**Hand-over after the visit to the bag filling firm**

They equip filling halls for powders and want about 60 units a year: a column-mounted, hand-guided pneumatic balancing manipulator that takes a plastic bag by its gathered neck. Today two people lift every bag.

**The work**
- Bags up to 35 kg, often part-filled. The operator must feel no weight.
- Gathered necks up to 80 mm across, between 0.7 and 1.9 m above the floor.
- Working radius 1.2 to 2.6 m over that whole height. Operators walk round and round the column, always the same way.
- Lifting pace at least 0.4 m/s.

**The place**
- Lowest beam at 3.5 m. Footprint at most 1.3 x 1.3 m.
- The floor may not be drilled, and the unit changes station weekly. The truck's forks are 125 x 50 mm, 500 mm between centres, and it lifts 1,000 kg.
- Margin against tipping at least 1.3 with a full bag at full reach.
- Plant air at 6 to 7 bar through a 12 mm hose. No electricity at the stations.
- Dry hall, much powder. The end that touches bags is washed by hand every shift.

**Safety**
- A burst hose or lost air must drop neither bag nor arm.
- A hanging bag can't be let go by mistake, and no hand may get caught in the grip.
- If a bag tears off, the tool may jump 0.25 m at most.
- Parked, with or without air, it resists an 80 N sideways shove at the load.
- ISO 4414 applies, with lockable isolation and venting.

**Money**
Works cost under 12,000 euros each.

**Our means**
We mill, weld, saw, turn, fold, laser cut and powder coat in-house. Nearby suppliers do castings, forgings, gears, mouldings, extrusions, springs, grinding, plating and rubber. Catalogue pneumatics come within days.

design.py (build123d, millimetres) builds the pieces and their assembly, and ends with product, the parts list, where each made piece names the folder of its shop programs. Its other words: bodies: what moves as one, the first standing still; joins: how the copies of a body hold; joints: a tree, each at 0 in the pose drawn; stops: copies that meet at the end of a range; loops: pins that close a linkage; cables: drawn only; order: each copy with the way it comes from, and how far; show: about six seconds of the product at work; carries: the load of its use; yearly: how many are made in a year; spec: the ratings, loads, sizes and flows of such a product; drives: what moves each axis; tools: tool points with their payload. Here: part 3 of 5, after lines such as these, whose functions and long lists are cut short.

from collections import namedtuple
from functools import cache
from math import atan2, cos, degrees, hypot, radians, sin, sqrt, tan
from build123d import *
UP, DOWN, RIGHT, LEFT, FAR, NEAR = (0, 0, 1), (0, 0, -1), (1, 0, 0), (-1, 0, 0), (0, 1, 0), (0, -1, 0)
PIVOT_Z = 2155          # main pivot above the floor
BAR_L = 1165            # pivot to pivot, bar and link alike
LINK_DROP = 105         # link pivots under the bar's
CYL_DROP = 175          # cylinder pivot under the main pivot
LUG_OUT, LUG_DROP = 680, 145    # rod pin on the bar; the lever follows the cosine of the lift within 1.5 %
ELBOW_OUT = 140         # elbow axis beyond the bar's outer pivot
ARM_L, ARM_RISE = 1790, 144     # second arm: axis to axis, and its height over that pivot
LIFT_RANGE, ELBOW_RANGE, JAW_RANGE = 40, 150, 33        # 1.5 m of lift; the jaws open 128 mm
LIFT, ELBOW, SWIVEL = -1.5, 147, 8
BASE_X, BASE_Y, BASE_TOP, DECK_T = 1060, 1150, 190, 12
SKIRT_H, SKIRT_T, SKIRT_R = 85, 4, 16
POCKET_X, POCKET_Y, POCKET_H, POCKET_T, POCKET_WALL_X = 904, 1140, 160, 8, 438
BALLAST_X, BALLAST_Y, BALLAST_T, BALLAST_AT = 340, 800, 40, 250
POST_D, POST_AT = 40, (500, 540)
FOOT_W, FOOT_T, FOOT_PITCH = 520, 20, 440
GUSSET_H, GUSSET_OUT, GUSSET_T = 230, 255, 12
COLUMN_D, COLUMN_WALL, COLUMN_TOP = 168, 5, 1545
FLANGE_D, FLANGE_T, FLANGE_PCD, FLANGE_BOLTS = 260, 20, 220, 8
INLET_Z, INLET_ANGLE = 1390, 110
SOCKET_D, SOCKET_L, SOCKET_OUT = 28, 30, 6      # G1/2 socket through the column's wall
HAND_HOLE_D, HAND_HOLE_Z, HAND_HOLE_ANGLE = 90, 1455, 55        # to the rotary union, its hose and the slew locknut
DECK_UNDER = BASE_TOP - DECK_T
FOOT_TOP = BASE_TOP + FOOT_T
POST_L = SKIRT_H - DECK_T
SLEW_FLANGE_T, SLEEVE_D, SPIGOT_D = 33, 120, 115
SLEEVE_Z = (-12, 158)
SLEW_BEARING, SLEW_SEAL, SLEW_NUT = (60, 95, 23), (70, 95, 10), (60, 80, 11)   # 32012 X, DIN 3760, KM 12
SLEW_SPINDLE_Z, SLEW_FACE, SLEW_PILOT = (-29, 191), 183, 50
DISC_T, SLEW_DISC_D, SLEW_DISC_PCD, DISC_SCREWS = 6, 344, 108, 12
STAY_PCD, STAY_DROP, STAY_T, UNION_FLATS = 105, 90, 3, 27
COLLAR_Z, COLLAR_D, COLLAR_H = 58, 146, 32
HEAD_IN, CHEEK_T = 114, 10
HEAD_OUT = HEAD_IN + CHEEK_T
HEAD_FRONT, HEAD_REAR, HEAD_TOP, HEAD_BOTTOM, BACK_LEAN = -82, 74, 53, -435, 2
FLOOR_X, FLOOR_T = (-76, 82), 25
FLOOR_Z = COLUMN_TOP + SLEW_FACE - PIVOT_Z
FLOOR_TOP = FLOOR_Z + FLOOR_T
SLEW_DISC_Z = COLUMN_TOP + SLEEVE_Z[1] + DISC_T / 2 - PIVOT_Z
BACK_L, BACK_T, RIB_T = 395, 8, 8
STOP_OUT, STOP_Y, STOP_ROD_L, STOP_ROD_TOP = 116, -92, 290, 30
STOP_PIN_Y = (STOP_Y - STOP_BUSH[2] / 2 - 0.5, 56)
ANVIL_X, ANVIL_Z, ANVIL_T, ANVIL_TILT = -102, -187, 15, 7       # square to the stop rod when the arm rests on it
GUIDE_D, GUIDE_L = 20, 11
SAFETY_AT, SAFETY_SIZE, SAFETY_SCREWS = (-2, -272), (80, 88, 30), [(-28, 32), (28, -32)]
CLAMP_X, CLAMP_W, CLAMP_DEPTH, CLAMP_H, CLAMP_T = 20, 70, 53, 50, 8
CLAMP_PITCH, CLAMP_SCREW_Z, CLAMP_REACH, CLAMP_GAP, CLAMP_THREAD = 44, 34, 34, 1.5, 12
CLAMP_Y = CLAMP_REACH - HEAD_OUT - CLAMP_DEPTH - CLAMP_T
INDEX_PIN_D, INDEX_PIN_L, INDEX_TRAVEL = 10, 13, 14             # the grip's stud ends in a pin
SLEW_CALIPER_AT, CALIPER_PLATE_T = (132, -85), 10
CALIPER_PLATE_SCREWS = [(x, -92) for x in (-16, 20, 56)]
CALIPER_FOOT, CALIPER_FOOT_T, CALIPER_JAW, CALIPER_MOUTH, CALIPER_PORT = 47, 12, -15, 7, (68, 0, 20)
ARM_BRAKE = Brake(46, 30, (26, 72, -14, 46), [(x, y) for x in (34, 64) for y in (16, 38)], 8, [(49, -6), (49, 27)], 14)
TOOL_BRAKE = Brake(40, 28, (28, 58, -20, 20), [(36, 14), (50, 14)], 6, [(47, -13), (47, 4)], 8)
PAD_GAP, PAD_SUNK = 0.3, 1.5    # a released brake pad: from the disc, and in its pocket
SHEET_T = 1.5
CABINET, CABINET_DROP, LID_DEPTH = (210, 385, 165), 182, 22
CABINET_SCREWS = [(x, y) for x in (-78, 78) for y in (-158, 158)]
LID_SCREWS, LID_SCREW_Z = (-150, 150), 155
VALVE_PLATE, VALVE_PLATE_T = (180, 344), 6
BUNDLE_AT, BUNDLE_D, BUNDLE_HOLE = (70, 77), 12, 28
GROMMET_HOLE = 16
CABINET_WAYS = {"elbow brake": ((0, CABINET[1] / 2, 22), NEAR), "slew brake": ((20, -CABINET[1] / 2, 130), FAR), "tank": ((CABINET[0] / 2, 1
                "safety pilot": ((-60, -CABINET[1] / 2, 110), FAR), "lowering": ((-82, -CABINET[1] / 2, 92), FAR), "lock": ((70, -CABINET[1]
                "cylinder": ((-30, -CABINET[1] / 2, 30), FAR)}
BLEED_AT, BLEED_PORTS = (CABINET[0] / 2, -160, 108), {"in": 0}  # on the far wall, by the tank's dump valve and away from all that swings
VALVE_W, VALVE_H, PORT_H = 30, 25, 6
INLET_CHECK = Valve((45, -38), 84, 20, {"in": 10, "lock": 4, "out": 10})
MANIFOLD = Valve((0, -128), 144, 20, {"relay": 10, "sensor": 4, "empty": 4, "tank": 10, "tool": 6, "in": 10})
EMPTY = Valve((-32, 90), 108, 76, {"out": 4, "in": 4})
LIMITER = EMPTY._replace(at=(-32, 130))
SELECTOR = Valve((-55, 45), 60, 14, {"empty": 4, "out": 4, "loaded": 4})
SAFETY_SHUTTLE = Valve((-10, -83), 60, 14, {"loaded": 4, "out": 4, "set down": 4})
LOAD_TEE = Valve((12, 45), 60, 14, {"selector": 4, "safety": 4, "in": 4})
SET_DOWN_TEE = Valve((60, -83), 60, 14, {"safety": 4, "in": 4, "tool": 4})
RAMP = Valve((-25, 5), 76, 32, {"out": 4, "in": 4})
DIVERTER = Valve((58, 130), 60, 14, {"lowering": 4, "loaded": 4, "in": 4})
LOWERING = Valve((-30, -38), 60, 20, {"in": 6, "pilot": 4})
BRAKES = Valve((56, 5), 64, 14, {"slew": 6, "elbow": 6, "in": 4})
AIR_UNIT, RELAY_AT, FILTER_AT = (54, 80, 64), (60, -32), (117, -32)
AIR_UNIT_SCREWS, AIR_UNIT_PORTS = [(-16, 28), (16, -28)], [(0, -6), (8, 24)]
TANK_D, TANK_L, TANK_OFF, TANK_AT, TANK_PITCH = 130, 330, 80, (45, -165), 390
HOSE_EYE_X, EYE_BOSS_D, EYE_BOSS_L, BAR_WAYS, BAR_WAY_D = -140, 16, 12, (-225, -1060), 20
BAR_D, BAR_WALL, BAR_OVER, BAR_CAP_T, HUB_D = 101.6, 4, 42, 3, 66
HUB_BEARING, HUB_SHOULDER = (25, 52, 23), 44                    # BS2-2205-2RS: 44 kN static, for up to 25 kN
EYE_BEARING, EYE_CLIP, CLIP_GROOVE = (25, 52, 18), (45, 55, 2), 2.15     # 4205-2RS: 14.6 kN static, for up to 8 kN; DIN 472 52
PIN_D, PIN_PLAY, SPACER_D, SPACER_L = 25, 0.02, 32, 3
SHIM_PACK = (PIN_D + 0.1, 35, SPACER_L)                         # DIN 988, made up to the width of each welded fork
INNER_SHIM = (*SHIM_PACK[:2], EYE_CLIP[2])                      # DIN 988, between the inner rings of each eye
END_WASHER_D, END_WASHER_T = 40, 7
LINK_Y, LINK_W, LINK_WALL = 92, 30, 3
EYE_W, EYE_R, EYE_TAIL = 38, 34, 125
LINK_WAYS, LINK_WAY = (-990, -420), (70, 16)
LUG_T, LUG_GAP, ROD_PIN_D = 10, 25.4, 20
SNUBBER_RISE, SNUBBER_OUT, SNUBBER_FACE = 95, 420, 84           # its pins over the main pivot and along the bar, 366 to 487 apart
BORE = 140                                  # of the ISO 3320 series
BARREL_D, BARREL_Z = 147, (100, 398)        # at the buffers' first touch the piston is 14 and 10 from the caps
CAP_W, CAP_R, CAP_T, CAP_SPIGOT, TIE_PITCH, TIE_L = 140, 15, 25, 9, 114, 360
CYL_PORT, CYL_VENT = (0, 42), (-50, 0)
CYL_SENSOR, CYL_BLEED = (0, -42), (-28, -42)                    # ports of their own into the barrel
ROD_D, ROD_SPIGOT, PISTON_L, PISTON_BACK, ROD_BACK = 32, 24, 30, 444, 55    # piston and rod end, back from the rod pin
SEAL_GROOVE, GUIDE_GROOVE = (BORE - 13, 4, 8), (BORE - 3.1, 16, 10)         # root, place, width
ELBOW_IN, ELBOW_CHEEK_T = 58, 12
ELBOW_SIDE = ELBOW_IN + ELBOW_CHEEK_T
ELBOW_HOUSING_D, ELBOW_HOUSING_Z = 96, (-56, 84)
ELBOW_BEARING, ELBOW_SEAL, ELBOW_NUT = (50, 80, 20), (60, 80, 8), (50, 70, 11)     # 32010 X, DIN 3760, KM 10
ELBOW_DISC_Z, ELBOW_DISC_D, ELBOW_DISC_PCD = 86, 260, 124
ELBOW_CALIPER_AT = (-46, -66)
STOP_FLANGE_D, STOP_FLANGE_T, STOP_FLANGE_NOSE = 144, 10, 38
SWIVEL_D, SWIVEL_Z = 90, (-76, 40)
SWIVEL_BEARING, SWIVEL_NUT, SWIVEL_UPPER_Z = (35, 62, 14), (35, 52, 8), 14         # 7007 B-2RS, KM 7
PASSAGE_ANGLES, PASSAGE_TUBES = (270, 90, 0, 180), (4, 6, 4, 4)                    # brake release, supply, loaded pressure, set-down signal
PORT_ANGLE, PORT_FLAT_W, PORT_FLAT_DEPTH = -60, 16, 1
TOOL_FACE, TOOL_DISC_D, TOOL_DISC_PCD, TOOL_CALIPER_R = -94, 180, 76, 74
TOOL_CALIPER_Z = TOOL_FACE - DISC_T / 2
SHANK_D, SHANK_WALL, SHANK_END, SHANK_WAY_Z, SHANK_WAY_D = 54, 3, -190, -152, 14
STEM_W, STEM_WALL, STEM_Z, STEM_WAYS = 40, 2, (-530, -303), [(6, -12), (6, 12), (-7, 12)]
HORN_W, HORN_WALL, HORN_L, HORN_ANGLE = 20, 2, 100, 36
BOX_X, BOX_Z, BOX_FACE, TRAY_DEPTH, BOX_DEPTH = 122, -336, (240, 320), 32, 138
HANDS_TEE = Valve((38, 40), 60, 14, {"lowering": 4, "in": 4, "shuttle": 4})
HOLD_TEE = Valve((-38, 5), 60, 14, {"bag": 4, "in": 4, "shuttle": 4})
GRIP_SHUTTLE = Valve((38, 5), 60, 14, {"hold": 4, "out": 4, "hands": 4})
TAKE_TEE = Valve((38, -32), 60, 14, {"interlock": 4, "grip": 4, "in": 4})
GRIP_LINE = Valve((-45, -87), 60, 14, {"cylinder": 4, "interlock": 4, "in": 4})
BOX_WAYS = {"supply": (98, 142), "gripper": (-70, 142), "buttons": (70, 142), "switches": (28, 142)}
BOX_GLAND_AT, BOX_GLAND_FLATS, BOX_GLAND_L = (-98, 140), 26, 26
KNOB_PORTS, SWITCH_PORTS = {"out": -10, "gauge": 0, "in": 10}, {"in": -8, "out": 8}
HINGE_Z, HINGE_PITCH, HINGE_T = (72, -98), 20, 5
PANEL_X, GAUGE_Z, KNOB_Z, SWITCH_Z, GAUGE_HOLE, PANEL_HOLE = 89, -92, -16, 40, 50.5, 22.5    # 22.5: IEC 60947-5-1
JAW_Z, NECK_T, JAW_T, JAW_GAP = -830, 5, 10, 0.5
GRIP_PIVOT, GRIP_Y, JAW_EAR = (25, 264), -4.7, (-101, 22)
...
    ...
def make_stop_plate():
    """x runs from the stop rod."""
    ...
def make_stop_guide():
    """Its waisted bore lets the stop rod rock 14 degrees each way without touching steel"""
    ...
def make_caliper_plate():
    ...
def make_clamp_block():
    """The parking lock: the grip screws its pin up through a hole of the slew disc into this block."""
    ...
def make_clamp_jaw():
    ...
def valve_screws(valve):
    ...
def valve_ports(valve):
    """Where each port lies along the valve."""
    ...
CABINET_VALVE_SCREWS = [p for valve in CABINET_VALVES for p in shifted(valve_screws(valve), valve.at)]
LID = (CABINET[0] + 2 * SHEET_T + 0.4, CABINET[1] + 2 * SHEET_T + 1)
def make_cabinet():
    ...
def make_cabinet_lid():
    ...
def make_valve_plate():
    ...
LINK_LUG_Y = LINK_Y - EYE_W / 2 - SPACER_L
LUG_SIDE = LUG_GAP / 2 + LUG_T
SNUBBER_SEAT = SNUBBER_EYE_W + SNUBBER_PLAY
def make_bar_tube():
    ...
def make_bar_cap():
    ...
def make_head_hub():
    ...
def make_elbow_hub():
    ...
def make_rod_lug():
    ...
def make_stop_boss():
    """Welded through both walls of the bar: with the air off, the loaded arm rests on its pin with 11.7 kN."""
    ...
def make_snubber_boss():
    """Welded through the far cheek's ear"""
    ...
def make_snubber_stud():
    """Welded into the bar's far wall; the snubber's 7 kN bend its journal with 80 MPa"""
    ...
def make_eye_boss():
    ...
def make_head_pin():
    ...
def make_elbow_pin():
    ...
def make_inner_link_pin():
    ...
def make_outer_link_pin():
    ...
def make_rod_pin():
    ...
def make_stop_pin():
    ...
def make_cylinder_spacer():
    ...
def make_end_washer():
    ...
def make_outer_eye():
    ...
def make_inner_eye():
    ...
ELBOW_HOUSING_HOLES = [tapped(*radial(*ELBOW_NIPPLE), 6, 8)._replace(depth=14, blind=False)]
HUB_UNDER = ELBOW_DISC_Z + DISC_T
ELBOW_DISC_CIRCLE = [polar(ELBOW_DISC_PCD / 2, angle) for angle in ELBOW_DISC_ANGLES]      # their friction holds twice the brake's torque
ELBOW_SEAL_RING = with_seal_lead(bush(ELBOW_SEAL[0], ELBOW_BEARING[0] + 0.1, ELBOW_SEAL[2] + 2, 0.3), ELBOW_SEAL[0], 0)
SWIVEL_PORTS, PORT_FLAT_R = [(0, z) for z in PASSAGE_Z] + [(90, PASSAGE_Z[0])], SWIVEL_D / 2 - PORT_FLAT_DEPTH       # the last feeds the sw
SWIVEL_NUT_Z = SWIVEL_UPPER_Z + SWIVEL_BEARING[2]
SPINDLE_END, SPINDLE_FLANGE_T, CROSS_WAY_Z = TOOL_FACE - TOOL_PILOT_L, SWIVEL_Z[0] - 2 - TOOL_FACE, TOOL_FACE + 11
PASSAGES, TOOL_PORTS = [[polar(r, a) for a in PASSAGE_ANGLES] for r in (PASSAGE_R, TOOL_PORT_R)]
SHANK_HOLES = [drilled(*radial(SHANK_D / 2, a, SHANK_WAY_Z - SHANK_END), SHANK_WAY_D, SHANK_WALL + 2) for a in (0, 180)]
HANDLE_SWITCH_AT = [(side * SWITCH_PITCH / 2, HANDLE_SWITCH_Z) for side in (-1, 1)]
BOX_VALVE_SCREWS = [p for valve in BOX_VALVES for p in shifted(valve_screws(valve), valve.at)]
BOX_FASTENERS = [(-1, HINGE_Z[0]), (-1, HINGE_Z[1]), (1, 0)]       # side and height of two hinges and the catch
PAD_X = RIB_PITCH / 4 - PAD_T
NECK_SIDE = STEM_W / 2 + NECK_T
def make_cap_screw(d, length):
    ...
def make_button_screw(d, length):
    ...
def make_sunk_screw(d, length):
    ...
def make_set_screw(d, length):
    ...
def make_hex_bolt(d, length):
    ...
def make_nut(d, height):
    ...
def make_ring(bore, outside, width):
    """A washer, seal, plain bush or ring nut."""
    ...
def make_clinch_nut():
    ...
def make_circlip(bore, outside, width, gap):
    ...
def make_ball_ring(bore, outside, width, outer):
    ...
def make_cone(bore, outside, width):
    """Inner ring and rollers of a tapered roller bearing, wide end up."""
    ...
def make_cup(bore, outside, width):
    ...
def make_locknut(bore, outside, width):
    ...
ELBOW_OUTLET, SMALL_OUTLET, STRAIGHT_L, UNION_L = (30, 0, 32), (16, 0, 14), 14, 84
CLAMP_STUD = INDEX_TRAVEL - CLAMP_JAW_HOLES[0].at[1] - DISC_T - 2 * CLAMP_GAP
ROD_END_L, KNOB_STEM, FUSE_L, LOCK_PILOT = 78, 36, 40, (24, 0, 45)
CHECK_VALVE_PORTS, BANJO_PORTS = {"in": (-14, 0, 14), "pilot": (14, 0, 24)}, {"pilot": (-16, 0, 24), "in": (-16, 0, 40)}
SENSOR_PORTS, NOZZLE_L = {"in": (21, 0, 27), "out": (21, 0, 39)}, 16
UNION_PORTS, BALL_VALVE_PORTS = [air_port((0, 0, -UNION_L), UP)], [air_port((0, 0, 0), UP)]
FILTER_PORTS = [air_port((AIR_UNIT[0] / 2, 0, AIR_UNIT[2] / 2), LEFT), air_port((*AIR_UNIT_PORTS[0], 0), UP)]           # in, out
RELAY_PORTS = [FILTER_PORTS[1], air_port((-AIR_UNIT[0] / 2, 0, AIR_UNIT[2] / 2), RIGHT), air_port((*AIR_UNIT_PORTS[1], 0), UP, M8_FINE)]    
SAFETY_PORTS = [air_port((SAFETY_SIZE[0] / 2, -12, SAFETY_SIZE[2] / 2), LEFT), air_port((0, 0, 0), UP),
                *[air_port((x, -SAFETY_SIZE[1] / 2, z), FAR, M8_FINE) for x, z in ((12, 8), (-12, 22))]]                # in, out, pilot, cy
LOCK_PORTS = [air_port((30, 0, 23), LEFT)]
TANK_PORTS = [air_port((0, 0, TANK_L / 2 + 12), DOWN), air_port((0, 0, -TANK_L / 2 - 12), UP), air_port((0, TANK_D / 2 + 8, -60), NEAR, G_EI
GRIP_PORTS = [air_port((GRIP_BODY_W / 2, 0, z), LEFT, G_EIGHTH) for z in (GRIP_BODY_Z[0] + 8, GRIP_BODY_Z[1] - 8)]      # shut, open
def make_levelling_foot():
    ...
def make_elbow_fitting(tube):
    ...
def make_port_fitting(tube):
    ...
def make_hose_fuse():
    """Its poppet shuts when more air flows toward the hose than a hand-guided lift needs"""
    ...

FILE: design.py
def make_grease_nipple():
    with BuildPart() as nipple:
        revolve(half_section(Turned([(5, -5.5), (6, -5), (6, 3), (4.5, 4), (4.5, 6), (6.5, 7), (6.5, 8), (4, 10)])), Axis.Z)
        extrude(hexagon(7), 3)
    return nipple.part


def make_silencer():
    with BuildPart() as silencer:
        revolve(half_section(Turned([(G_EIGHTH[0], -6), (G_EIGHTH[0], 0), (13, 0), (13, 5), (11, 5), (8, 20)])), Axis.Z)
    return silencer.part


def make_union_rotor():
    with BuildPart() as rotor:
        boss(G_HALF[0], 12)
        extrude(hexagon(27, -10), 10)
        boss(20, 45, along=DOWN)
        boss(32, 8, (0, 0, -28))
        Hole(5)
    return rotor.part


def make_union_stator():
    with BuildPart() as stator:
        revolve(half_section(Turned(steps(-UNION_L, (32, -64), (44, -12), edge=1), [(12, -UNION_L), (12, -45.05), (20.1, -45.05), (20.1, -28.05), (32.1, -28.05), (32.1, -19.95), (20.1, -19.95), (20.1, -12)])), Axis.Z)
        with Locations(*[(side * (UNION_FLATS / 2 + 2), 0, 9 - UNION_L) for side in (-1, 1)]):
            Box(4, 20, 18, mode=Mode.SUBTRACT)
        drill(UNION_PORTS)
    return stator.part


def make_stay_post():
    with BuildPart() as post:
        extrude(hexagon(8), STAY_DROP)
        boss(5, 8, along=DOWN)
        pierce(5, 10, (0, 0, STAY_DROP), DOWN)
    return post.part


def make_piston_seal():
    root, _, width = SEAL_GROOVE
    with BuildPart() as seal:
        revolve(half_section(Turned([(BORE + 0.8, 0), (BORE - 1, width - 1)], [(BORE - 3, 0), (root + 6.5, 4), (root + 3.5, 0), (root, 0), (root, width - 1)])), Axis.Z)
    return seal.part


def ball_valve():
    extrude(hexagon(28), 60)
    boss(12, 26, (0, 0, 30), FAR)
    extrude(panel(-7, 7, 25.5, 28.5).moved(Pos(0, 0, 20)), 70, UP)


def make_shut_off():
    """A lockable ball valve with a coupling plug, at the supply hose's end"""
    with BuildPart() as valve:
        ball_valve()
        boss(14, 85)
        pierce(10, 85)
        drill(BALL_VALVE_PORTS)
    return valve.part


def make_dump_valve():
    """A lockable ball valve with a silencer, which empties and drains the tank"""
    with BuildPart() as valve:
        ball_valve()
        boss(G_HALF[0], 12, along=DOWN)
        boss(22, 88)
        pierce(10, 36, (0, 0, -12))
    return valve.part

def make_caliper(brake):
    """The floating body. The disc's middle is z = 0; springs, release piston and wedge sit in the round pot."""
    top, back = CALIPER_FOOT - CALIPER_FOOT_T - 4, CALIPER_PORT[0] - 6
    with BuildPart() as caliper:
        boss(brake.pot, CALIPER_FOOT - CALIPER_MOUTH - 2, (0, 0, CALIPER_MOUTH))
        boss(brake.pad + 3, -CALIPER_JAW - CALIPER_MOUTH, (0, 0, CALIPER_JAW))
        extrude(outline([(0, -CALIPER_MOUTH), (0, CALIPER_JAW), (back, CALIPER_JAW, 6), (back, top, 3), (5, top), (5, CALIPER_MOUTH), (32, CALIPER_MOUTH, 3), (32, -CALIPER_MOUTH, 3)],
                        Plane.XZ), 20, FAR, both=True)
        pierce(brake.pad, 2 * (CALIPER_MOUTH + PAD_SUNK), (0, 0, -CALIPER_MOUTH - PAD_SUNK))
        for x, y in brake.pins:
            boss(brake.pin_d + 8, top - CALIPER_MOUTH, (x, y, CALIPER_MOUTH))
            pierce(brake.pin_d + 0.05, top, (x, y, 0))
        boss(12, 8, CALIPER_PORT, LEFT)
        pierce(6, 10, CALIPER_PORT, LEFT)
    return caliper.part


def carrier_holes(brake):
    return [tapped((x, y, CALIPER_FOOT), DOWN, brake.thread, CALIPER_FOOT_T, blind=False) for x, y in brake.screws]


def make_caliper_carrier(brake):
    """The caliper slides on its two pins, so that both pads pinch the disc."""
    with BuildPart() as carrier:
        extrude(panel(*brake.foot, 3).moved(Pos(0, 0, CALIPER_FOOT)), CALIPER_FOOT_T, DOWN)
        for x, y in brake.pins:
            boss(brake.pin_d, CALIPER_FOOT - CALIPER_MOUTH, (x, y, CALIPER_MOUTH))
        drill(carrier_holes(brake))
    return carrier.part


def make_brake_pad(brake):
    with BuildPart() as pad:
        boss(brake.pad, CALIPER_MOUTH + PAD_SUNK - DISC_T / 2 - PAD_GAP, (0, 0, DISC_T / 2 + PAD_GAP))
    return pad.part


def make_clamp_grip():
    with BuildPart() as grip:
        boss(24, 86, (0, 0, -CLAMP_STUD), DOWN)
        fillet(grip.edges().filter_by(GeomType.CIRCLE), 5)
        boss(CLAMP_THREAD, CLAMP_STUD - INDEX_PIN_L, (0, 0, -CLAMP_STUD))
        boss(INDEX_PIN_D, INDEX_PIN_L, along=DOWN)
        chamfer(grip.edges().sort_by(Axis.Z)[-1], 1)
    return grip.part


def make_safety_valve():
    w, h, t = SAFETY_SIZE
    with BuildPart() as valve:
        extrude(centred(w, h, 5), t, UP)
        chamfer(valve.edges().group_by(Axis.Z)[-1], 1.5)
        with Locations(*[(x, y, t) for x, y in SAFETY_SCREWS]):
            CounterBoreHole(3.3, 5.5, 8)
        drill(SAFETY_PORTS)
    return valve.part


def air_unit(bowl, ports):
    """Its back is z = 0; the bowl hangs to -y and the knob stands on +y."""
    w, h, t = AIR_UNIT
    with BuildPart() as unit:
        extrude(centred(w, h), t, UP)
        chamfer(unit.edges().filter_by(Axis.Y), 5)
        for d, length in bowl:
            boss(d, length, (0, -h / 2, t / 2), NEAR)
            fillet(unit.edges().sort_by(Axis.Y)[0], d / 5)
        boss(KNOB_STEM, 40, (0, h / 2, t / 2), FAR)
        drill(ports)
        cut(circles(5, AIR_UNIT_SCREWS), 12)
    return unit.part


def make_relay():
    return air_unit([(52, 98)], RELAY_PORTS)


def make_filter():
    with BuildPart() as unit:
        add(air_unit([(44, 104), (14, 120)], FILTER_PORTS))
        cut(slot((0, -76), (0, -118), 10, Plane.XY.offset(AIR_UNIT[2] / 2 + 19)), 5)       # the bowl guard's sight window
    return unit.part


def make_knob(d, height):
    with BuildPart() as knob:
        revolve(half_section(Turned([(d, 0), (d, height - 3), (d - 6, height)])), Axis.Z)
        cut(circles(5, bolt_circle(d + 2, 10, 18), Plane.XY.offset(height / 2)), height)
        pierce(KNOB_STEM, 40)
    return knob.part


def make_tank():
    with BuildPart() as tank:
        for inset, mode in ((0, Mode.ADD), (2.5, Mode.SUBTRACT)):
            r, z = TANK_D / 2 - inset, TANK_L / 2 - inset
            revolve(outline([(0, -z), (r, -z, 45 - inset), (r, z, 45 - inset), (0, z)], Plane.XZ), Axis.Z, mode=mode)
        for h in TANK_PORTS:
            boss(h.thread + 11, h.depth + 0.5, h.at, h.along)
            pierce(h.d, h.depth + 6, h.at, h.along)
        drill(TANK_PORTS)
        with Locations((0, 2.5 - TANK_OFF, 0)):
            Box(36, 5, TANK_PITCH + 24)
        for side in (-1, 1):
            boss(30, TANK_OFF - TANK_D / 2 + 1.2, (0, 1 - TANK_OFF, side * 90), FAR)
            pierce(9, 5, (0, -TANK_OFF, side * TANK_PITCH / 2), FAR)
    return tank.part


def make_tank_gauge():
    with BuildPart() as gauge:
        revolve(half_section(Turned(steps(-7, (G_EIGHTH[0], 0), (14, 8), (42, 30), edge=1))), Axis.Z)
        pierce(36, 2, (0, 0, 28))
    return gauge.part


def make_valve(valve):
    """A body-ported valve or manifold with push-in ports on top."""
    with BuildPart() as block:
        extrude(centred(valve.length, VALVE_W, 2), VALVE_H, UP)
        for name, x in valve_ports(valve).items():
            boss(valve.ports[name] + 5, VALVE_H + PORT_H, (x, 0, 0))
            pierce(valve.ports[name], 14, (x, 0, VALVE_H + PORT_H), DOWN)
        cut(circles(4.5, valve_screws(valve)), VALVE_H)
    return block.part


def make_pilot_regulator():
    """With its knob and its gauge."""
    with BuildPart() as regulator:
        add(make_valve(EMPTY))
        boss(24, 24, (-15, 0, VALVE_H))
        boss(27, 12, (15, 0, VALVE_H))
        pierce(23, 2, (15, 0, VALVE_H + 10))
    return regulator.part


@cache
def make_grommet():
    barb = [(GROMMET_HOLE, 0), (GROMMET_HOLE, SHEET_T), (GROMMET_HOLE + 1.5, SHEET_T), (GROMMET_HOLE - 1.5, SHEET_T + 2)]
    with BuildPart() as grommet:
        revolve(half_section(Turned([(18, -2), (19, -1.5), (19, 0), *barb], [(11, -2), (11, SHEET_T + 2)])), Axis.Z)
    return grommet.part


def make_tube_gland():
    with BuildPart() as gland:
        revolve(half_section(Turned(steps(-9, (M20_FINE[0], 0), (BOX_GLAND_FLATS - 2, BOX_GLAND_L), edge=1.5))), Axis.Z)
        for z, height in ((0, 4), (10, 10)):
            extrude(hexagon(BOX_GLAND_FLATS, z), height)
        Hole(5.5)
    return gland.part


def make_gland_nut():
    with BuildPart() as nut:
        extrude(hexagon(BOX_GLAND_FLATS), 5)
        Hole(M20_FINE[0] / 2)
    return nut.part


def make_hose_bush(hole, length):
    with BuildPart() as sleeve:
        revolve(half_section(Turned(steps(-length, (hole + 0.3, 0), (hole + 5, 2)), steps(-length, (hole - 5, 2), bore=True))), Axis.Z)
    return sleeve.part


def make_link_grommet():
    length, width = LINK_WAY
    ends = [(side * (length - width) / 2, 0) for side in (-1, 1)]
    with BuildPart() as grommet:
        extrude(slot(*ends, width + 4), 1.5, UP)
        extrude(slot(*ends, width + 0.3), LINK_WALL, DOWN)
        extrude(slot(*ends, BUNDLE_D + 1), LINK_WALL, UP, both=True, mode=Mode.SUBTRACT)
    return grommet.part


def make_handle_plug():
    with BuildPart() as plug:
        revolve(half_section(Turned(steps(-10, (HANDLE_D - 2 * HANDLE_WALL + 0.3, 0), (HANDLE_D, 3), edge=1.5))), Axis.Z)
    return plug.part


def make_horn_plug():
    with BuildPart() as plug:
        extrude(centred(HORN_W, HORN_W, 1.5 * HORN_WALL), 4, UP)
        chamfer(plug.edges().group_by(Axis.Z)[-1], 1.5)
        extrude(centred(HORN_W - 2 * HORN_WALL + 0.3, HORN_W - 2 * HORN_WALL + 0.3, 0.6 * HORN_WALL), 11, DOWN)
    return plug.part


def make_blanking_cap():
    with BuildPart() as cap:
        revolve(half_section(Turned([(GAUGE_HOLE - 1, -5), (GAUGE_HOLE + 1.2, -SHEET_T), (GAUGE_HOLE, -SHEET_T), (GAUGE_HOLE, 0), (58, 0), (56, 2)])), Axis.Z)
        pierce(GAUGE_HOLE - 3, 5, along=DOWN)
    return cap.part


def make_hose_eye():
    with BuildPart() as eye:
        revolve(half_section(Turned(steps(-8, (6, 0), (14, 42)))), Axis.Z)
        boss(30, 16, (-8, 0, 52), RIGHT)
        pierce(14, 16, (-8, 0, 52), RIGHT)
    return eye.part


def make_rod_end():
    with BuildPart() as end:
        boss(50, 21, (0, -10.5, 0), FAR)
        boss(20, ROD_END_L, along=DOWN)
        Sphere(17.02, rotation=(90, 0, 0), mode=Mode.SUBTRACT)
    return end.part


def make_ball(bore, d, width):
    with BuildPart() as ball:
        Sphere(d / 2, rotation=(90, 0, 0))
        Box(2 * d, width, 2 * d, mode=Mode.INTERSECT)
        pierce(bore, d, (0, -d / 2, 0), FAR)
    return ball.part


def make_box_fastener(height, barrel):
    """A hinge or the catch, across the control box's seam."""
    with BuildPart() as hinge:
        extrude(centred(HINGE_PITCH + 16, height, 4), HINGE_T, UP)
        boss(9, barrel, (0, -barrel / 2, HINGE_T + 1), FAR)
        cut(circles(5.5, [(-HINGE_PITCH / 2, 0), (HINGE_PITCH / 2, 0)]), HINGE_T)
    return hinge.part


def make_gauge():
    with BuildPart() as gauge:
        revolve(half_section(Turned(steps(-40, (12, -26), (50, 0), (62, 8), edge=1.5))), Axis.Z)
        pierce(46, 4, (0, 0, 4))
        pierce(4, 10, (0, 0, -40))
    return gauge.part


def make_gauge_dial():
    with BuildPart() as dial:
        boss(46, 2)
        extrude(outline([(-4, -6), (13, 14), (-6, -4)]), 3, UP)
        with Locations((0, 0, 2)), PolarLocations(19, 11, -45, 297):
            Box(4, 0.8, 0.6, mode=Mode.SUBTRACT)
    return dial.part


def make_selector(d):
    with BuildPart() as selector:
        revolve(half_section(Turned(steps(-14, (22, 0), (d, 12), edge=1.5))), Axis.Z)
        extrude(centred(9, d - 5, 3), 26, UP)
    return selector.part


def make_balance_knob():
    with BuildPart() as knob:
        revolve(half_section(Turned(steps(-14, (22, 0), (32, 6), (42, 26), edge=1.5))), Axis.Z)
        cut(circles(6, bolt_circle(45, 12, 15), Plane.XY.offset(6)), 20)
    return knob.part


def make_panel_valve(ports):
    with BuildPart() as valve:
        boss(32, 44, along=DOWN)
        pierce(22, 14, along=DOWN)
        for x in ports.values():
            pierce(4, 10, (x, 0, -44))
    return valve.part


def make_switch_valve():
    """Behind a selector on the handle, with its ports on top."""
    w, h, depth = SWITCH_VALVE
    with BuildPart() as valve:
        extrude(centred(w, h, 3), depth, DOWN)
        pierce(22, 14, along=DOWN)
        for x in SWITCH_PORTS.values():
            pierce(4, 10, (x, h / 2, -SWITCH_PORT_DEPTH), NEAR)
    return valve.part


def make_grip_cylinder():
    start, end = GRIP_BODY_Z
    with BuildPart() as cylinder:
        with BuildSketch(Plane.XY.offset(start)):
            RectangleRounded(GRIP_BODY_W, GRIP_BODY_W, 9)
            with GridLocations(30, GRIP_BODY_W, 2, 2):
                Rectangle(5, 6, mode=Mode.SUBTRACT)
        extrude(amount=end - start)
        with BuildSketch(Plane.XY.offset(start)):
            RectangleRounded(GRIP_FLANGE_W, GRIP_FLANGE_W, 9)
        extrude(amount=-GRIP_FLANGE_T)
        extrude(slot((0, 0), (0, start), 2 * GRIP_EYE_R, Plane.XZ), GRIP_EYE_W / 2, FAR, both=True)
        boss(GRIP_PIN_D + 4, GRIP_BALL_W, (0, -GRIP_BALL_W / 2, 0), FAR)
        pierce(GRIP_PIN_D + 0.02, GRIP_BALL_W, (0, -GRIP_BALL_W / 2, 0), FAR)
        drill(GRIP_PORTS)
        pierce(GRIP_ROD_D + 0.1, end - start - 10, (0, 0, end), DOWN)
    return cylinder.part


def make_check_valve():
    """In the grip cylinder's rear port: the air that shuts the jaws leaves only when the opening line has pressure."""
    with BuildPart() as valve:
        extrude(centred(2 * CHECK_VALVE_PORTS["pilot"][0], 20, 3), 32, UP)
        boss(G_EIGHTH[0], 7, along=DOWN)
        for at, inward in zip(CHECK_VALVE_PORTS.values(), (RIGHT, LEFT)):
            pierce(4, 10, at, inward)
    return valve.part


def make_grip_banjo():
    with BuildPart() as banjo:
        revolve(half_section(Turned(steps(-7, (G_EIGHTH[0], 0), (15, 47)))), Axis.Z)
        extrude(hexagon(12, 47), 4)
        for at in BANJO_PORTS.values():
            boss(9, -at[0], at, RIGHT)
            pierce(4, 10, at, RIGHT)
    return banjo.part


def make_grip_rod():
    """From the clevis pin."""
    with BuildPart() as rod:
        revolve(half_section(Turned(steps(-162, (GRIP_ROD_D, -54), (12, -32)))), Axis.Z)
    return rod.part


def make_clevis():
    with BuildPart() as clevis:
        extrude(outline([(-12, -48), (12, -48), (12, 14, 8), (-12, 14, 8)], Plane.XZ), 12, FAR, both=True)
        Box(30, 12, 48, mode=Mode.SUBTRACT)
        pierce(JAW_PIN_D, 30, (0, -15, 0), FAR)
        pierce(12, 20, (0, 0, -48))
    return clevis.part


def make_button_valve():
    """The cap lies sunk in its shroud, on +x."""
    w, h, t = BUTTON_SIZE
    with BuildPart() as valve:
        extrude(centred(w, h), t, UP)
        chamfer(valve.edges().filter_by(Axis.X), 2)
        boss(h - 1, SHROUD_OUT, (w / 2, 0, t / 2), RIGHT)
        pierce(h - 5, SHROUD_OUT, (w / 2, 0, t / 2), RIGHT)
        boss(h - 7, BUTTON_OUT, (w / 2, 0, t / 2), RIGHT)
        cut(circles(4.5, BUTTON_SCREWS), t)
        for y in BUTTON_PORTS.values():
            pierce(4, 10, (-w / 2, y, t / 2), RIGHT)
    return valve.part


def make_bag_valve():
    """It bleeds a little air to the nozzle in the right pad, and gives its signal only while that is covered."""
    w, h, t = BAG_VALVE_SIZE
    with BuildPart() as valve:
        extrude(centred(w, h, 3), t, UP)
        with Locations(*[(x, y, t) for x, y in BAG_VALVE_SCREWS]):
            CounterBoreHole(2.25, 4, 4)
        for y in BAG_VALVE_PORTS.values():
            pierce(4, 10, (w / 2, y, t - 8), LEFT)
        boss(14, -BAG_SENSE_PORT[1] - h / 2, BAG_SENSE_PORT, FAR)
        pierce(4, 10, BAG_SENSE_PORT, FAR)
    return valve.part


def make_nozzle_fitting():
    with BuildPart() as fitting:
        revolve(half_section(Turned(steps(-5, (5, 0), (8, NOZZLE_L)), [(2.5, -5), (2.5, 2), (4, 2), (4, NOZZLE_L)])), Axis.Z)
    return fitting.part


# ================================================================ places
def facing(at, way, across=None):
    """A place whose z points this way."""
    return Plane(origin=at, x_dir=across, z_dir=way).location


def across(y, side):
    """On a level pivot at y, with z toward that side."""
    return Pos(0, y, 0) * Rot(-90 * side, 0, 0)


def both_sides(frame, half, inward=False):
    return [frame * across(side * half, -side if inward else side) for side in (-1, 1)]


def spread(frame, points, z, turn=Rot(0, 0, 0)):
    return [frame * Pos(x, y, z) * turn for x, y in points]


def mouth(hole, pointing=None):
    """The place of what is screwed into this hole."""
    return facing(hole.at, -Vector(hole.along), pointing)


def on_plate(frame, *valves):
    return [frame * Pos(*valve.at, VALVE_Z) for valve in valves]


def aimed(start, end):
    """A place at start (x, z) whose z points at end, and the distance."""
    dx, dz = end[0] - start[0], end[1] - start[1]
    return Pos(start[0], 0, start[1]) * Rot(0, degrees(atan2(dx, dz)), 0), hypot(dx, dz)


GROUND, HALF_TURN = Pos(0, 0, 0), Rot(0, 0, 180)
TWICE = (GROUND, HALF_TURN)
POSTS = [(x * POST_AT[0], y * POST_AT[1]) for x in (-1, 1) for y in (-1, 1)]
POCKET_MID = DECK_UNDER - POCKET_H / 2
SOCKET = Rot(0, 0, INLET_ANGLE) * Pos(COLUMN_D / 2 + SOCKET_OUT - SOCKET_L, 0, INLET_Z) * Rot(0, 90, 0)
INLET, INNER_INLET = SOCKET * Pos(0, 0, SOCKET_L) * Rot(0, 0, 42), SOCKET * FLIP
SHUT_OFF = facing((-800, 330, 14), LEFT, NEAR)
HAND_HOLE = Pos(0, 0, HAND_HOLE_Z) * Rot(0, 0, HAND_HOLE_ANGLE)
SLEW = Pos(0, 0, COLUMN_TOP)
SLEW_BEARINGS = [SLEW * Pos(0, 0, SLEEVE_Z[1] - SLEW_SEAL[2] - SLEW_BEARING[2]), SLEW * Pos(0, 0, SLEEVE_Z[0] + SLEW_SEAL[2] + SLEW_BEARING[2]) * FLIP]
UNION, RISER = SLEW * Pos(0, 0, SLEW_SPINDLE_Z[0]), SLEW * Pos(0, 0, SLEW_SPINDLE_Z[1])
HEAD = Pos(0, 0, PIVOT_Z)
NEAR_CHEEK, FAR_CHEEK = HEAD * Pos(0, -HEAD_IN, 0) * UPRIGHT, HEAD * Pos(0, HEAD_OUT, 0) * UPRIGHT
BACK = HEAD * Pos(HEAD_REAR, 0, HEAD_TOP) * Rot(0, -BACK_LEAN, 0) * CROSSWISE
CAB = BACK * Pos(0, -CABINET_DROP, 0)
VALVE_Z = SHEET_T + VALVE_PLATE_T
RELAY, FILTER = [CAB * facing((-CABINET[0] / 2, y, z), LEFT, UP) for z, y in (RELAY_AT, FILTER_AT)]
ON_UNIT = facing((0, AIR_UNIT[1] / 2, AIR_UNIT[2] / 2), FAR)
BLEED = CAB * facing(BLEED_AT, RIGHT, DOWN)
SAFETY = NEAR_CHEEK * Pos(*SAFETY_AT, CHEEK_T)
CLAMP = NEAR_CHEEK * Pos(CLAMP_X, CLAMP_Z, CHEEK_T)
CLAMP_TIP = HEAD * Pos(CLAMP_X, CLAMP_Y, SLEW_DISC_Z - DISC_T / 2 - CLAMP_GAP)
ANVIL = HEAD * Pos(ANVIL_X, 0, ANVIL_Z) * Rot(0, ANVIL_TILT, 0) * Pos(0, 0, -ANVIL_T / 2)
TANK = HEAD * Pos(TANK_AT[0], HEAD_OUT + TANK_OFF, TANK_AT[1])
TANK_PORT = TANK * mouth(TANK_PORTS[0], RIGHT)
FILTER_IN, FILTER_OUT = [FILTER * mouth(h, NEAR) for h in FILTER_PORTS]
RELAY_IN, RELAY_OUT, RELAY_PILOT = [RELAY * mouth(h, NEAR) for h in RELAY_PORTS]
SAFETY_IN, SAFETY_OUT, SAFETY_PILOT, SAFETY_VENT = [SAFETY * mouth(h, pointing) for h, pointing in zip(SAFETY_PORTS, (FAR, RIGHT, RIGHT, RIGHT))]
SUPPLY_OUT, UNION_IN = SHUT_OFF * mouth(BALL_VALVE_PORTS[0], RIGHT), UNION * mouth(UNION_PORTS[0], RIGHT)
BAR = HEAD * Rot(0, LIFT, 0)
LINK_AXIS = HEAD * Pos(0, 0, -LINK_DROP)
LINK = LINK_AXIS * Pos(0, LINK_Y, 0) * Rot(0, LIFT, 0)
LINK_END = LINK * Pos(-BAR_L, 0, 0)
KNEE = BAR * Pos(-BAR_L, 0, 0) * Rot(0, -LIFT, 0)       # the elbow bracket
KNEE_LINK = KNEE * Pos(0, 0, -LINK_DROP)
LUG = BAR * Pos(-LUG_OUT, 0, -LUG_DROP)
CYL, CYL_SPAN = aimed((0, -CYL_DROP), swung((-LUG_OUT, -LUG_DROP), LIFT))
CYL = HEAD * CYL
REAR, FRONT = CYL * Pos(0, 0, BARREL_Z[0]) * FLIP, CYL * Pos(0, 0, BARREL_Z[1])
CYL_INLET, SENSOR, RESTRICTOR = [REAR * Pos(x, -y, CAP_T) * HALF_TURN for x, y in (CYL_PORT, CYL_SENSOR, CYL_BLEED)]
LOCK_IN = CYL_INLET * mouth(LOCK_PORTS[0], FAR)
ROD_END = CYL * Pos(0, 0, CYL_SPAN)
RAM = ROD_END * Pos(0, 0, -PISTON_BACK)
STOP = BAR * Pos(-STOP_OUT, STOP_Y, 0) * Rot(0, stop_span(LIFT)[1] - LIFT, 0)
LIFT_STOPS = [STOP * Pos(0, 0, -buffer_face(-LIFT_RANGE, -1)), STOP * Pos(0, 0, -buffer_face(LIFT_RANGE, 1)) * FLIP]
SNUBBER, SNUBBER_SPAN = aimed(swung((-SNUBBER_OUT, 0), LIFT), (0, SNUBBER_RISE))
SNUBBER = HEAD * Pos(0, SNUBBER_FACE + SNUBBER_SEAT / 2, 0) * SNUBBER
SNUBBER_END, STUD = SNUBBER * Pos(0, 0, SNUBBER_SPAN), BAR * Pos(-SNUBBER_OUT, 0, 0) * across(SNUBBER_FACE, 1)
PIN_ENDS = [frame * across(y, side) for frame, near, far in (
    (HEAD, -HEAD_OUT, HEAD_OUT), (HEAD * Pos(0, 0, -CYL_DROP), -HEAD_OUT, HEAD_OUT), (LINK_AXIS, LINK_LUG_Y - CHEEK_T, HEAD_OUT),
    (KNEE, -ELBOW_SIDE, ELBOW_SIDE), (KNEE_LINK, -ELBOW_SIDE, HEAD_IN), (LUG, -LUG_SIDE, LUG_SIDE), (BAR * Pos(-STOP_OUT, 0, 0), *STOP_PIN_Y),
    (HEAD * Pos(0, 0, SNUBBER_RISE), SNUBBER_FACE, SNUBBER_FACE + 2 * LUG_SIDE))
    for y, side in ((near, -1), (far, 1))] + [STUD * Pos(0, 0, SNUBBER_SEAT)]
PIVOTS = [(BAR, HEAD_IN - SPACER_L), (BAR * Pos(-BAR_L, 0, 0), ELBOW_IN - SPACER_L), (LINK, EYE_W / 2), (LINK_END, EYE_W / 2), (CYL, EYE_W / 2)]
HUB_BEARINGS, EYE_BEARINGS = [[place for frame, half in pivots for place in both_sides(frame, half, inward=True)] for pivots in (PIVOTS[:2], PIVOTS[2:])]
ELBOW_AXIS = KNEE * Pos(-ELBOW_OUT, 0, 0)
ELBOW_BEARINGS = [ELBOW_AXIS * Pos(0, 0, ELBOW_HOUSING_Z[1] - ELBOW_SEAL[2] - ELBOW_BEARING[2]), ELBOW_AXIS * Pos(0, 0, ELBOW_HOUSING_Z[0] + ELBOW_SEAL[2] + ELBOW_BEARING[2]) * FLIP]
HUB = ELBOW_AXIS * Rot(0, 0, ELBOW - 180)
ARM = HUB * Pos(0, 0, ARM_RISE)
NOSE = ARM * Pos(ARM_L, 0, 0)
SWIVEL_BODY = NOSE * Rot(0, 0, PORT_ANGLE)
SWIVEL_FITTINGS = [SWIVEL_BODY * facing((*polar(PORT_FLAT_R, a), z), (*polar(1, a), 0), (*polar(1, a + (90 if a > 0 else -90)), 0)) for a, z in SWIVEL_PORTS]
NIPPLES = [SLEW * mouth(SLEW_SLEEVE_HOLES[-1]), ELBOW_AXIS * mouth(ELBOW_HOUSING_HOLES[0])]
CALIPERS = [HEAD * Pos(*SLEW_CALIPER_AT, SLEW_DISC_Z), KNEE * Pos(*ELBOW_CALIPER_AT, ELBOW_DISC_Z + DISC_T / 2) * FLIP, NOSE * Pos(TOOL_BRAKE.screws[0][1], TOOL_CALIPER_R, TOOL_CALIPER_Z) * Rot(0, 0, 90)]
TOOL = NOSE * Rot(0, 0, SWIVEL)
LOCKNUTS = [SLEW_BEARINGS[1] * Pos(0, 0, SLEW_BEARING[2] + SLEW_SEAL_RING.outside[-1][1]), ELBOW_BEARINGS[1] * Pos(0, 0, ELBOW_BEARING[2] + ELBOW_SEAL_RING.outside[-1][1]),
            TOOL * Pos(0, 0, SWIVEL_NUT_Z)]
LOCK_SCREWS = [nut * facing((*polar(bore / 2 + 8, 45), width / 2), (*polar(1, 45), 0)) for nut, (bore, _, width) in zip(LOCKNUTS, (SLEW_NUT, ELBOW_NUT, SWIVEL_NUT))]
TOOL_FITTINGS = spread(TOOL, TOOL_PORTS, TOOL_FACE, FLIP)
CROSS_PLUGS = [TOOL * facing(*radial(SWIVEL_D / 2 - 0.1, a, CROSS_WAY_Z)) * FLIP for a in PASSAGE_ANGLES]
HORNS = [TOOL * turn * Pos(STEM_W / 2, 0, STEM_Z[1]) * Rot(0, HORN_ANGLE, 0) * Pos(HORN_W / 2, 0, 0) for turn in TWICE]
SHANK_WAYS = [TOOL * Pos(0, 0, SHANK_END) * facing(h.at, h.along) * FLIP for h in SHANK_HOLES]
BOX = TOOL * Pos(BOX_X, 0, BOX_Z) * CROSSWISE
PANEL = TOOL * Pos(BOX_X + PANEL_X, -BOX_FACE[0] / 2, BOX_Z) * UPRIGHT
GAUGE, KNOB, BRAKE_SWITCH = [PANEL * Pos(0, z, 0) for z in (GAUGE_Z, KNOB_Z, SWITCH_Z)]
BOX_GLAND = BOX * Pos(*BOX_GLAND_AT)
SEAMS = [BOX * facing((side * BOX_FACE[0] / 2, y, TRAY_DEPTH), (side, 0, 0), (0, 0, -side)) for side, y in BOX_FASTENERS]
SEAM_SCREWS = [BOX * facing((side * BOX_FACE[0] / 2, y, TRAY_DEPTH + leaf * HINGE_PITCH / 2), (side, 0, 0)) for leaf in (-1, 1) for side, y in BOX_FASTENERS]
LID_FIXINGS = [CAB * facing((side * CABINET[0] / 2, y, LID_SCREW_Z), (side, 0, 0)) for side in (-1, 1) for y in LID_SCREWS]
JAWS = TOOL * Pos(0, 0, JAW_Z)
EACH_JAW = [JAWS * turn for turn in TWICE]
PADS = [jaw * Pos(PAD_X, 0, PAD_Z) * CROSSWISE * turn for jaw, turn in zip(EACH_JAW, TWICE)]
LINK_STUDS = [jaw * Pos(JAW_LINK_AT[0], 0, JAW_LINK_AT[1]) * across(0, 1) for jaw in EACH_JAW]
JAW_LINKS = [jaw * Pos(0, JAW_GAP + JAW_LINK_T, 0) * UPRIGHT * Pos(*JAW_LINK_AT) * Rot(0, 0, degrees(atan2(slider_z(0) - JAW_LINK_AT[1], -JAW_LINK_AT[0]))) for jaw in EACH_JAW]
GRIP_PIN, SLIDER = JAWS * Pos(GRIP_PIVOT[0], 0, GRIP_PIVOT[1]), JAWS * Pos(0, 0, slider_z(0))
GRIP, GRIP_SPAN = aimed(GRIP_PIVOT, JAW_EAR)
GRIP = JAWS * Pos(0, GRIP_Y, 0) * GRIP
CLEVIS = GRIP * Pos(0, 0, GRIP_SPAN)
GRIP_CHECK, GRIP_BANJO = [GRIP * mouth(h, UP) for h in GRIP_PORTS]
BAG_VALVE = JAWS * Pos(BAG_VALVE_AT[0], -NECK_SIDE, BAG_VALVE_AT[1]) * UPRIGHT
BUTTONS = [JAWS * facing((side * BUTTON_AT[0], HANDLE_Y - HANDLE_D / 2, BUTTON_AT[1]), FAR, (side, 0, 0)) for side in (-1, 1)]
SWITCHES = [JAWS * facing((x, HANDLE_Y + HANDLE_D / 2, z), FAR, LEFT) for x, z in HANDLE_SWITCH_AT]       # load, brake
NOZZLE = PADS[1] * Pos(*NOZZLE_AT, -PAD_PLATE_T) * FLIP


def at_each(places, piece):
    return [place * piece for place in places]


if __name__ == "__main__":
    assembly = Compound(children=[
        Pos(0, 0, DECK_UNDER) * make_deck(),  # Deck-1
        *at_each([turn * Pos(0, -BASE_Y / 2, BASE_TOP - SKIRT_H / 2) * Rot(-90, 0, 0) for turn in TWICE], make_skirt()),  # Skirt
        *at_each([turn * Pos(BALLAST_AT, 0, DECK_UNDER - BALLAST_T) for turn in TWICE], make_ballast()),  # Ballast
        Pos(0, 0, DECK_UNDER - POCKET_H - POCKET_T) * make_pocket_floor(),  # Pocket floor-1
        *at_each([turn * Pos(POCKET_WALL_X, 0, POCKET_MID) * CROSSWISE for turn in TWICE], make_pocket_wall()),  # Pocket wall

        Pos(0, POCKET_Y / 2 - POCKET_T, POCKET_MID) * UPRIGHT * make_spine(),  # Spine-1
        *at_each([turn * Pos(0, POCKET_Y / 2, POCKET_MID) * UPRIGHT for turn in TWICE], make_spine_cap()),  # Spine cap
        *at_each(spread(GROUND, POSTS, DECK_UNDER - POST_L), make_foot_post()),  # Foot post
        *at_each(spread(GROUND, POSTS, 0), make_levelling_foot()),  # Levelling foot
        *at_each(spread(GROUND, POSTS, DECK_UNDER - POST_L, FLIP), make_nut(16, 14.8)),  # Foot nut

        Pos(0, 0, BASE_TOP) * make_foot_plate(),  # Foot plate-1
        Pos(0, 0, FOOT_TOP) * Rot(0, 0, HAND_HOLE_ANGLE) * make_column(),  # Column-1
        HAND_HOLE * make_hand_hole_cover(),  # Hand hole cover-1
        *at_each([HAND_HOLE * mouth(h) for h in HAND_COVER_HOLES], make_button_screw(5, 8)),  # Cover screw
        *at_each([Rot(0, 0, 45 + 90 * k) * Pos(0, GUSSET_T / 2, FOOT_TOP) * UPRIGHT for k in range(4)], make_gusset()),  # Gusset
        SLEW * Pos(0, 0, -FLANGE_T) * make_column_flange(),  # Column flange-1
        *at_each(spread(GROUND, square(FOOT_PITCH), FOOT_TOP), make_ring(*WASHER_20)),  # Foot washer
        *at_each(spread(GROUND, square(FOOT_PITCH), FOOT_TOP + WASHER_20[2]), make_hex_bolt(20, 65)),  # Foot bolt
        SOCKET * make_inlet_socket(),  # Inlet socket-1
        *at_each([INLET, INNER_INLET], make_elbow_fitting(12)),  # Inlet elbow
        *at_each([RISER, TANK_PORT, FILTER_IN, RELAY_OUT], make_elbow_fitting(10)),  # Elbow fitting
        *at_each([SUPPLY_OUT, UNION_IN], make_port_fitting(12)),  # Supply fitting
        *at_each([FILTER_OUT, RELAY_IN, SAFETY_IN], make_port_fitting(10)),  # Port fitting
        *at_each([SAFETY_OUT, LOCK_IN], make_hose_fuse()),  # Hose fuse
        SHUT_OFF * make_shut_off(),  # Shut-off valve-1

        SLEW * make_slew_flange(),  # Slew flange-1
        SLEW * make_slew_sleeve(),  # Slew sleeve-1
        *at_each(NIPPLES, make_grease_nipple()),  # Grease nipple
        *at_each(spread(SLEW, FLANGE_CIRCLE, SLEW_FLANGE_T - FLANGE_COUNTERBORE[1]), make_cap_screw(12, 55)),  # Flange screw
        *at_each(spread(SLEW, FLANGE_CIRCLE, -FLANGE_T, FLIP), make_ring(*WASHER_12)),  # Flange washer
        *at_each(spread(SLEW, FLANGE_CIRCLE, -FLANGE_T - WASHER_12[2], FLIP), make_nut(12, NUT_12)),  # Flange nut
        SLEW * Pos(0, 0, COLLAR_Z) * make_stop_collar(),  # Stop collar-1
        *at_each([SLEW * facing((*polar(SLEEVE_D / 2 + 10, a), COLLAR_Z + COLLAR_H / 2), (*polar(1, a), 0)) for a in COLLAR_ANGLES], make_set_screw(8, 10)),  # Collar screw
        *at_each(SLEW_BEARINGS, make_cup(*SLEW_BEARING)),  # Slew bearing cup
        *at_each(SLEW_BEARINGS, make_cone(*SLEW_BEARING)),  # Slew bearing cone
        *at_each([place * Pos(0, 0, SLEW_BEARING[2]) for place in SLEW_BEARINGS], make_ring(*SLEW_SEAL)),  # Slew seal
        SLEW * make_slew_spindle(),  # Slew spindle-1
        SLEW_BEARINGS[1] * Pos(0, 0, SLEW_BEARING[2]) * make_slew_seal_ring(),  # Slew seal ring-1
        LOCKNUTS[0] * make_locknut(*SLEW_NUT),  # Slew locknut-1
        *at_each(LOCK_SCREWS, make_set_screw(5, 8)),  # Lock screw
        SLEW * Pos(0, 0, SLEEVE_Z[1]) * make_slew_disc(),  # Slew disc-1
        *at_each(spread(SLEW, SLEW_DISC_CIRCLE, SLEEVE_Z[1] + DISC_T) + spread(HUB, ELBOW_DISC_CIRCLE, HUB_UNDER + STOP_FLANGE_T), make_button_screw(6, 16)),  # Disc screw
        UNION * make_union_rotor(),  # Union rotor-1
        UNION * make_union_stator(),  # Union stator-1
        *at_each(spread(SLEW, STAY_POSTS, SLEEVE_Z[0], FLIP), make_stay_post()),  # Stay post
        SLEW * Pos(0, 0, SLEEVE_Z[0] - STAY_DROP - STAY_T) * make_union_stay(),  # Union stay-1
        *at_each(spread(SLEW, STAY_POSTS, SLEEVE_Z[0] - STAY_DROP - STAY_T, FLIP), make_cap_screw(5, 10)),  # Stay screw

        HEAD * Pos(0, 0, FLOOR_Z) * make_head_floor(),  # Head floor-1
        NEAR_CHEEK * make_near_cheek(),  # Near cheek-1
        FAR_CHEEK * make_far_cheek(),  # Far cheek-1
        BACK * Pos(0, 0, -BACK_T) * make_back_plate(),  # Back plate-1
        *at_each([HEAD * Pos(FLOOR_X[0] + RIB_T, 0, FLOOR_TOP) * turn * Pos(-RIB_T / 2, -HEAD_IN, 0) * CROSSWISE for turn in TWICE], make_head_rib()),  # Head rib
        HEAD * Pos(0, LINK_LUG_Y, 0) * UPRIGHT * make_link_lug(),  # Link lug-1
        PIN_ENDS[15] * FLIP * make_snubber_boss(),  # Snubber boss-1
        NEAR_CHEEK * Pos(0, 0, CHEEK_T) * make_stop_tab(),  # Stop tab-1
        ANVIL * make_stop_plate(),  # Stop plate-1
        ANVIL * Pos(0, STOP_Y, ANVIL_T - GUIDE_L) * make_stop_guide(),  # Stop guide-1
        *at_each(spread(HEAD, HEAD_CIRCLE, FLOOR_TOP), make_ring(*WASHER_12)),  # Head washer
        *at_each(spread(HEAD, HEAD_CIRCLE, FLOOR_TOP + WASHER_12[2]), make_cap_screw(12, 40)),  # Head screw
        HEAD * Pos(0, 0, FLOOR_TOP) * make_caliper_plate(),  # Caliper plate-1
        *at_each(spread(HEAD, CALIPER_PLATE_SCREWS, FLOOR_TOP + CALIPER_PLATE_T), make_cap_screw(10, 30)),  # Plate screw
        *at_each(CALIPERS[:2], make_caliper_carrier(ARM_BRAKE)),  # Caliper carrier
        *at_each(CALIPERS[:2], make_caliper(ARM_BRAKE)),  # Caliper
        *at_each([place * turn for place in CALIPERS[:2] for turn in (GROUND, FLIP)], make_brake_pad(ARM_BRAKE)),  # Brake pad
        *at_each([screw for place in CALIPERS[:2] for screw in spread(place, ARM_BRAKE.screws, CALIPER_FOOT + CALIPER_PLATE_T)], make_cap_screw(8, 20)),  # Caliper screw
        CLAMP * make_clamp_block(),  # Clamp block-1
        CLAMP * Pos(0, 0, CLAMP_DEPTH + CLAMP_T) * Rot(0, 180, 0) * make_clamp_jaw(),  # Clamp jaw-1
        *at_each([CLAMP * Pos(h.at) * Pos(0, 0, CLAMP_T) for h in CLAMP_BOLT_HOLES], make_cap_screw(10, 70)),  # Clamp bolt
        CLAMP_TIP * make_clamp_grip(),  # Clamp grip-1
        SAFETY * make_safety_valve(),  # Safety valve-1
        *at_each(spread(SAFETY, SAFETY_SCREWS, SAFETY_SIZE[2] - 8), make_cap_screw(6, 30)),  # Safety valve screw
        TANK * make_tank(),  # Tank-1
        TANK * mouth(TANK_PORTS[1], LEFT) * make_dump_valve(),  # Dump valve-1
        TANK * mouth(TANK_PORTS[2]) * make_tank_gauge(),  # Tank gauge-1
        *at_each(spread(FAR_CHEEK, TANK_SCREWS, -5, FLIP), make_ring(*WASHER_8)),  # Tank washer
        *at_each(spread(FAR_CHEEK, TANK_SCREWS, -5 - WASHER_8[2], FLIP), make_cap_screw(8, 16)),  # Tank screw

        CAB * make_cabinet(),  # Cabinet-1
        CAB * Pos(0, 0, CABINET[2] + SHEET_T + 2) * Rot(0, 180, 0) * make_cabinet_lid(),  # Cabinet lid-1
        CAB * Pos(0, 0, SHEET_T) * make_valve_plate(),  # Valve plate-1
        *at_each(spread(CAB, CABINET_SCREWS, VALVE_Z), make_button_screw(6, 14)),  # Case screw
        *at_each([place * Pos(0, 0, -SHEET_T) * FLIP for place in LID_FIXINGS + SEAM_SCREWS], make_clinch_nut()),  # Clinch nut
        *at_each([place * Pos(0, 0, (LID[0] - CABINET[0]) / 2) for place in LID_FIXINGS], make_button_screw(5, 8)),  # Lid screw
        *at_each([CAB * facing(*way) for way in CABINET_WAYS.values()] + spread(BOX, BOX_WAYS.values(), 0), make_grommet()),  # Grommet
        CAB * Pos(*BUNDLE_AT, VALVE_Z) * make_hose_bush(BUNDLE_HOLE, VALVE_Z + BACK_T),  # Cabinet bush-1
        *at_each(on_plate(CAB, INLET_CHECK), make_valve(INLET_CHECK)),  # Inlet check valve
        *at_each(on_plate(CAB, MANIFOLD), make_valve(MANIFOLD)),  # Manifold
        *at_each(on_plate(CAB, EMPTY, LIMITER), make_pilot_regulator()),  # Pilot regulator
        *at_each(on_plate(CAB, SELECTOR, SAFETY_SHUTTLE) + on_plate(BOX, GRIP_SHUTTLE), make_valve(SELECTOR)),  # Shuttle valve
        *at_each(on_plate(CAB, LOAD_TEE, SET_DOWN_TEE) + on_plate(BOX, TAKE_TEE, HOLD_TEE, GRIP_LINE, HANDS_TEE), make_valve(LOAD_TEE)),  # Signal tee
        *at_each(on_plate(CAB, RAMP), make_valve(RAMP)),  # Ramp valve
        *at_each(on_plate(CAB, DIVERTER), make_valve(DIVERTER)),  # Diverter valve
        *at_each(on_plate(CAB, LOWERING), make_valve(LOWERING)),  # Lowering valve
        BLEED * make_selector(30),  # Bleed switch-1
        BLEED * Pos(0, 0, -SHEET_T) * make_panel_valve(BLEED_PORTS),  # Bleed valve-1
        *at_each(on_plate(CAB, BRAKES), make_valve(BRAKES)),  # Brake distributor
        *at_each(spread(CAB, CABINET_VALVE_SCREWS, VALVE_Z + VALVE_H) + spread(BOX, BOX_VALVE_SCREWS, VALVE_Z + VALVE_H), make_cap_screw(4, 30)),  # Valve screw
        RELAY * make_relay(),  # Relay regulator-1
        RELAY * ON_UNIT * make_knob(52, 56),  # Relay knob-1
        FILTER * make_filter(),  # Filter regulator-1
        FILTER * ON_UNIT * make_knob(48, 84),  # Filter knob-1
        *at_each([place for unit in (RELAY, FILTER) for place in spread(unit, AIR_UNIT_SCREWS, -SHEET_T, FLIP)], make_button_screw(5, 10)),  # Air unit screw

        BAR * make_bar_tube(),  # Bar tube-1
        *at_each([BAR * Pos(x, 0, 0) * CROSSWISE for x in (BAR_OVER - BAR_CAP_T, -BAR_L - BAR_OVER)], make_bar_cap()),  # Bar cap
        BAR * UPRIGHT * make_head_hub(),  # Head hub-1
        BAR * Pos(-BAR_L, 0, 0) * UPRIGHT * make_elbow_hub(),  # Elbow hub-1
        *at_each([LUG * Pos(0, y, 0) * UPRIGHT for y in (-LUG_GAP / 2, LUG_SIDE)], make_rod_lug()),  # Rod lug
        PIN_ENDS[13] * FLIP * make_stop_boss(),  # Stop boss-1
        STUD * make_snubber_stud(),  # Snubber stud-1
        BAR * Pos(HOSE_EYE_X, 0, BAR_D / 2 - EYE_BOSS_L) * make_eye_boss(),  # Eye boss-1
        *at_each(spread(BAR, [(x, 0) for x in BAR_WAYS], BAR_D / 2), make_hose_bush(BAR_WAY_D, BAR_WALL + 1)),  # Bar bush
        BAR * Pos(HOSE_EYE_X, 0, BAR_D / 2) * make_hose_eye(),  # Hose eye-1
        *at_each(HUB_BEARINGS, make_ball_ring(*HUB_BEARING, outer=True)),  # Hub bearing outer
        *at_each(HUB_BEARINGS, make_ball_ring(*HUB_BEARING, outer=False)),  # Hub bearing inner
        *at_each(EYE_BEARINGS, make_ball_ring(*EYE_BEARING, outer=True)),  # Eye bearing outer
        *at_each(EYE_BEARINGS, make_ball_ring(*EYE_BEARING, outer=False)),  # Eye bearing inner
        *at_each([frame * across(-EYE_CLIP[2] / 2, 1) for frame, _ in PIVOTS[2:]], make_circlip(*EYE_CLIP, gap=12)),  # Eye circlip
        *at_each([frame * across(-INNER_SHIM[2] / 2, 1) for frame, _ in PIVOTS[2:]], make_ring(*INNER_SHIM)),  # Inner shim
        *at_each([place for frame, half in PIVOTS for place in both_sides(frame, half)], make_ring(*SHIM_PACK)),  # Pivot spacer
        *at_each(both_sides(CYL, EYE_W / 2 + SPACER_L), make_cylinder_spacer()),  # Cylinder spacer
        *at_each([PIN_ENDS[0] * FLIP, PIN_ENDS[2] * FLIP], make_head_pin()),  # Head pin
        PIN_ENDS[4] * FLIP * make_inner_link_pin(),  # Inner link pin-1
        PIN_ENDS[6] * FLIP * make_elbow_pin(),  # Elbow pin-1
        PIN_ENDS[8] * FLIP * make_outer_link_pin(),  # Outer link pin-1
        *at_each([PIN_ENDS[10] * FLIP, PIN_ENDS[14] * FLIP], make_rod_pin()),  # Rod pin
        PIN_ENDS[12] * FLIP * make_stop_pin(),  # Stop pin-1
        *at_each(PIN_ENDS, make_end_washer()),  # End washer
        *at_each([place * Pos(0, 0, END_WASHER_T) for place in PIN_ENDS], make_sunk_screw(10, 25)),  # Pin screw
        LINK * Pos(0, -EYE_W / 2, 0) * HALF_TURN * UPRIGHT * make_inner_eye(),  # Inner eye-1
        LINK_END * Pos(0, EYE_W / 2, 0) * UPRIGHT * make_outer_eye(),  # Outer eye-1
